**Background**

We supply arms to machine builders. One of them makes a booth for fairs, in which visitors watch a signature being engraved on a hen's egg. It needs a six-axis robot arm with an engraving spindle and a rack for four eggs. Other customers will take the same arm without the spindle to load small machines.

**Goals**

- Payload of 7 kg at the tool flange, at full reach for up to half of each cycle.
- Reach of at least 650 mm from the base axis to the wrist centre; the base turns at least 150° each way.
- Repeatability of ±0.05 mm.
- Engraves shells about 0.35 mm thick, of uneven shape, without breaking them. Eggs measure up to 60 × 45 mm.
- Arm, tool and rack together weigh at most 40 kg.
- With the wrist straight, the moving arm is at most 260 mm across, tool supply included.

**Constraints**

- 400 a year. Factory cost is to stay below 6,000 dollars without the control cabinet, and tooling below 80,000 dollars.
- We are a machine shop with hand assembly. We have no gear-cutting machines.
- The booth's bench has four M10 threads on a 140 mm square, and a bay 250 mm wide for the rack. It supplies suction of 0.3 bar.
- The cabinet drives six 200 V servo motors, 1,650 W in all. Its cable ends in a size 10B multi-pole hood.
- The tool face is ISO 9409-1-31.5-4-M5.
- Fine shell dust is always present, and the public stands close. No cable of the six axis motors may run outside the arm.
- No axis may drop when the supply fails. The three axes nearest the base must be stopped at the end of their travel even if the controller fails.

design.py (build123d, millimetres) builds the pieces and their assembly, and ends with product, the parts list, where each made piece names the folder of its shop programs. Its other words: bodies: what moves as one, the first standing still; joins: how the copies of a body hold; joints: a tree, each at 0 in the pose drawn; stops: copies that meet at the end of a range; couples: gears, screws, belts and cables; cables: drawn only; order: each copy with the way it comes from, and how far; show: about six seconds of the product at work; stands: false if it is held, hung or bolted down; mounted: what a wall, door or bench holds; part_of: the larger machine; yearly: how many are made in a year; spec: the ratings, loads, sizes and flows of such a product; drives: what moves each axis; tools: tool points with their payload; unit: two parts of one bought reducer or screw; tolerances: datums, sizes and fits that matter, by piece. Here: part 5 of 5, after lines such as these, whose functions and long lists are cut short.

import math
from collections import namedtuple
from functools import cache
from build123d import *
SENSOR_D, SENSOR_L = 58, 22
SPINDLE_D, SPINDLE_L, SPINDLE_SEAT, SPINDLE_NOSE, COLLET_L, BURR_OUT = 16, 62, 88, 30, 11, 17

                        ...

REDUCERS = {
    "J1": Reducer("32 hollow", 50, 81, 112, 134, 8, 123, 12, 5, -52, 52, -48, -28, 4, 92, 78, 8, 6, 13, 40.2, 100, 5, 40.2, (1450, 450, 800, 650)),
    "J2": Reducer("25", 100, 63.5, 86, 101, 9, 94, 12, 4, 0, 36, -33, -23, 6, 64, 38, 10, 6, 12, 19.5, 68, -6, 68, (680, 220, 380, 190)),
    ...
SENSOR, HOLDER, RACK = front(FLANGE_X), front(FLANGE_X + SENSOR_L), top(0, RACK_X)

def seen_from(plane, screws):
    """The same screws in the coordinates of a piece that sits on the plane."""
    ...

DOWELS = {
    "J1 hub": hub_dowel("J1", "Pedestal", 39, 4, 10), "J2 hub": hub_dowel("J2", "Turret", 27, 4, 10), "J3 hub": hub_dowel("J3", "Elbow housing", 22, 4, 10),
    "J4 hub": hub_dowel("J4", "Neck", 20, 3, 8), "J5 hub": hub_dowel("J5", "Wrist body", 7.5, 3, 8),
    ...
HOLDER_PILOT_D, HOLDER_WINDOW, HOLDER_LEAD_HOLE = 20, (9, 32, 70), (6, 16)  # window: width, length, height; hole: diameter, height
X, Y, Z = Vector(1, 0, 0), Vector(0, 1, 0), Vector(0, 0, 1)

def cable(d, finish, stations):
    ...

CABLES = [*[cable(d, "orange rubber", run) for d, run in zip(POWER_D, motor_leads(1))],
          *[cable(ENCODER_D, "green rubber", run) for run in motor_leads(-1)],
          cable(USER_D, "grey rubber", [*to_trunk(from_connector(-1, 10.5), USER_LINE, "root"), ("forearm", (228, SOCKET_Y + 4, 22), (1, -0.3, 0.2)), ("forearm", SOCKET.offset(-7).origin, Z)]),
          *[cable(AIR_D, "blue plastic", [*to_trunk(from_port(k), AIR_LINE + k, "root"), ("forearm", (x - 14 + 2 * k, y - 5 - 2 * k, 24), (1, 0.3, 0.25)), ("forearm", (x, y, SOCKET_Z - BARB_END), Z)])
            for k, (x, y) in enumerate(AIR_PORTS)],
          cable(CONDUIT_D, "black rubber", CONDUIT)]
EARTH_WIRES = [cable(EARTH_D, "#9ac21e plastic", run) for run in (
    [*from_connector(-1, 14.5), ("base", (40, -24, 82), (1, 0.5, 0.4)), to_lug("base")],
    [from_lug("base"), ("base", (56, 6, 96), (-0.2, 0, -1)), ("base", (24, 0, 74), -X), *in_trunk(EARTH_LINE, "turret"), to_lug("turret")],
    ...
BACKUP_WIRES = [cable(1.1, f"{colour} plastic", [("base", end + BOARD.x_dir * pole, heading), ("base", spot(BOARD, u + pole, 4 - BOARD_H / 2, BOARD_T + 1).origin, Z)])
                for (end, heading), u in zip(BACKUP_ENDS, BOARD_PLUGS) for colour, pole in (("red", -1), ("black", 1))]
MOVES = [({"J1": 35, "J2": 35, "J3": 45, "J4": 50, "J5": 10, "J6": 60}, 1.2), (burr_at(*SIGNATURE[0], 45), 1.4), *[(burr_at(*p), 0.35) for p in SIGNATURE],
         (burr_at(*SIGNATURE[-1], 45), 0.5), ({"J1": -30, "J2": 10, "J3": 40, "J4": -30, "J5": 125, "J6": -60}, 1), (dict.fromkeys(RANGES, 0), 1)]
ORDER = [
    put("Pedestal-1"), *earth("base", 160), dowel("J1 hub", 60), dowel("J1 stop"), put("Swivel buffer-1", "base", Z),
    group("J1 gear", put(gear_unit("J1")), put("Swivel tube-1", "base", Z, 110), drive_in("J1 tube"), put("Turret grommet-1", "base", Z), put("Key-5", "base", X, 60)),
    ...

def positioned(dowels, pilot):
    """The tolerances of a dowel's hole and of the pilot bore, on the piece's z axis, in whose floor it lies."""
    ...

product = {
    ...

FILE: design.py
    # Rails. All but the cells come from the controller's cabinet, through the base connector or the tool plug.
    #   200 V three-phase, one servo amplifier an axis: J1 and J3 2.8 A (8.5 peak), J2 4.2 A (13 peak), on 4 x 0.5 mm2 in 6.5 mm cable;
    #       J4 and J5 1.1 A (3.3 peak), J6 0.6 A (1.8 peak), on 4 x 0.2 mm2 in 4.5 mm cable. Each orange cable has U, V, W and earth,
    #       and a brake pair of 0.2 mm2; all cores are ETFE for 300 V, 1.5 and 1.1 mm across, in a PUR jacket. From grip to grip across each joint
    #       every cable has a braided sleeve in place of its jacket, in which the cores lie loose and greased; at the grips the bundle is taped up to fill them.
    #   24 V 2 A, the amplifiers' brake outputs: 0.35 A for each 60 frame brake, 0.25 A for each 40 frame brake, in the orange cables.
    #   5 V 0.9 A, the amplifiers' encoder inputs: each green cable (4 mm, screened) has supply, serial pair and backup pair.
    #   3.6 V 0.4 mA, two cells through the battery board's diodes to the backup pairs, spliced at the base connector.
    #   24 V 2 A for the user's socket on the forearm: the grey cable. The two blue tubes carry air at 6 bar.
    #   24 V 2 A, spindle driver and force input: the black conduit to the sensor, and on by the short lead to the spindle.
    #   Earth: 1.5 mm2 from the connector's frame to a stud in the pedestal, on from stud to stud through turret, upper arm, elbow and forearm,
    #       and to the terminal of the J6 motor, which is bolted to the wrist on bare metal.
    #   The connector's power module has the 18 phases. Its signal module has 6 brakes and their return, 12 serial, 2 for 5 V, 8 for the user and the screens.
    #   Vacuum of 0.3 bar for the nests comes from the booth's four valves; its tubes are left off
    #   The cabinet has a breaker or fuse for each rail; the board's diodes bar charging, and its resistor limits the cells to 16 mA.
    #   The cabinet's stop button and the booth's door switch cut all amplifiers and the spindle on two channels, and the brakes fall in.
    "cables": [*CABLES,
               cable(3, "black rubber", [("tool", SENSOR.from_local_coords((-SENSOR_D / 2 - 3, 0, 16)), X), ("tool", HOLDER.from_local_coords((-SENSOR_D / 2 - 3, 0, 6)), X),
                                         *[("tool", HOLDER.from_local_coords((u, 0, HOLDER_LEAD_HOLE[1])), Y) for u in (-22, -9)], ("tool", HOLDER.from_local_coords((0, 0, SPINDLE_SEAT - SPINDLE_L)), X)]),
               *BACKUP_WIRES, *EARTH_WIRES],
    "order": ORDER,  # the harness is threaded before the covers go on, and passes inside the J1 and J4 belts; cables have no step
    "show": [{"move": {**move, "spindle": 720 * (k + 1)}, "seconds": seconds} for k, (move, seconds) in enumerate(MOVES)],
    "stands": False,
    "part_of": "egg-engraving booth, bolted to its bench",
    "mounted": ["Pedestal-1", "Rack stand-1"],  # by the four M10, and by two M6 that are not drawn
    "tolerances": {"Neck": positioned(seen_from(front(0), DOWELS["J4 hub"]), REDUCERS["J4"].hub)},
    "spec": {"grams": 35500, "volts": 200, "watts": 1650, "mates": [["Tool flange-1", "PCD 31.5"]]},
}
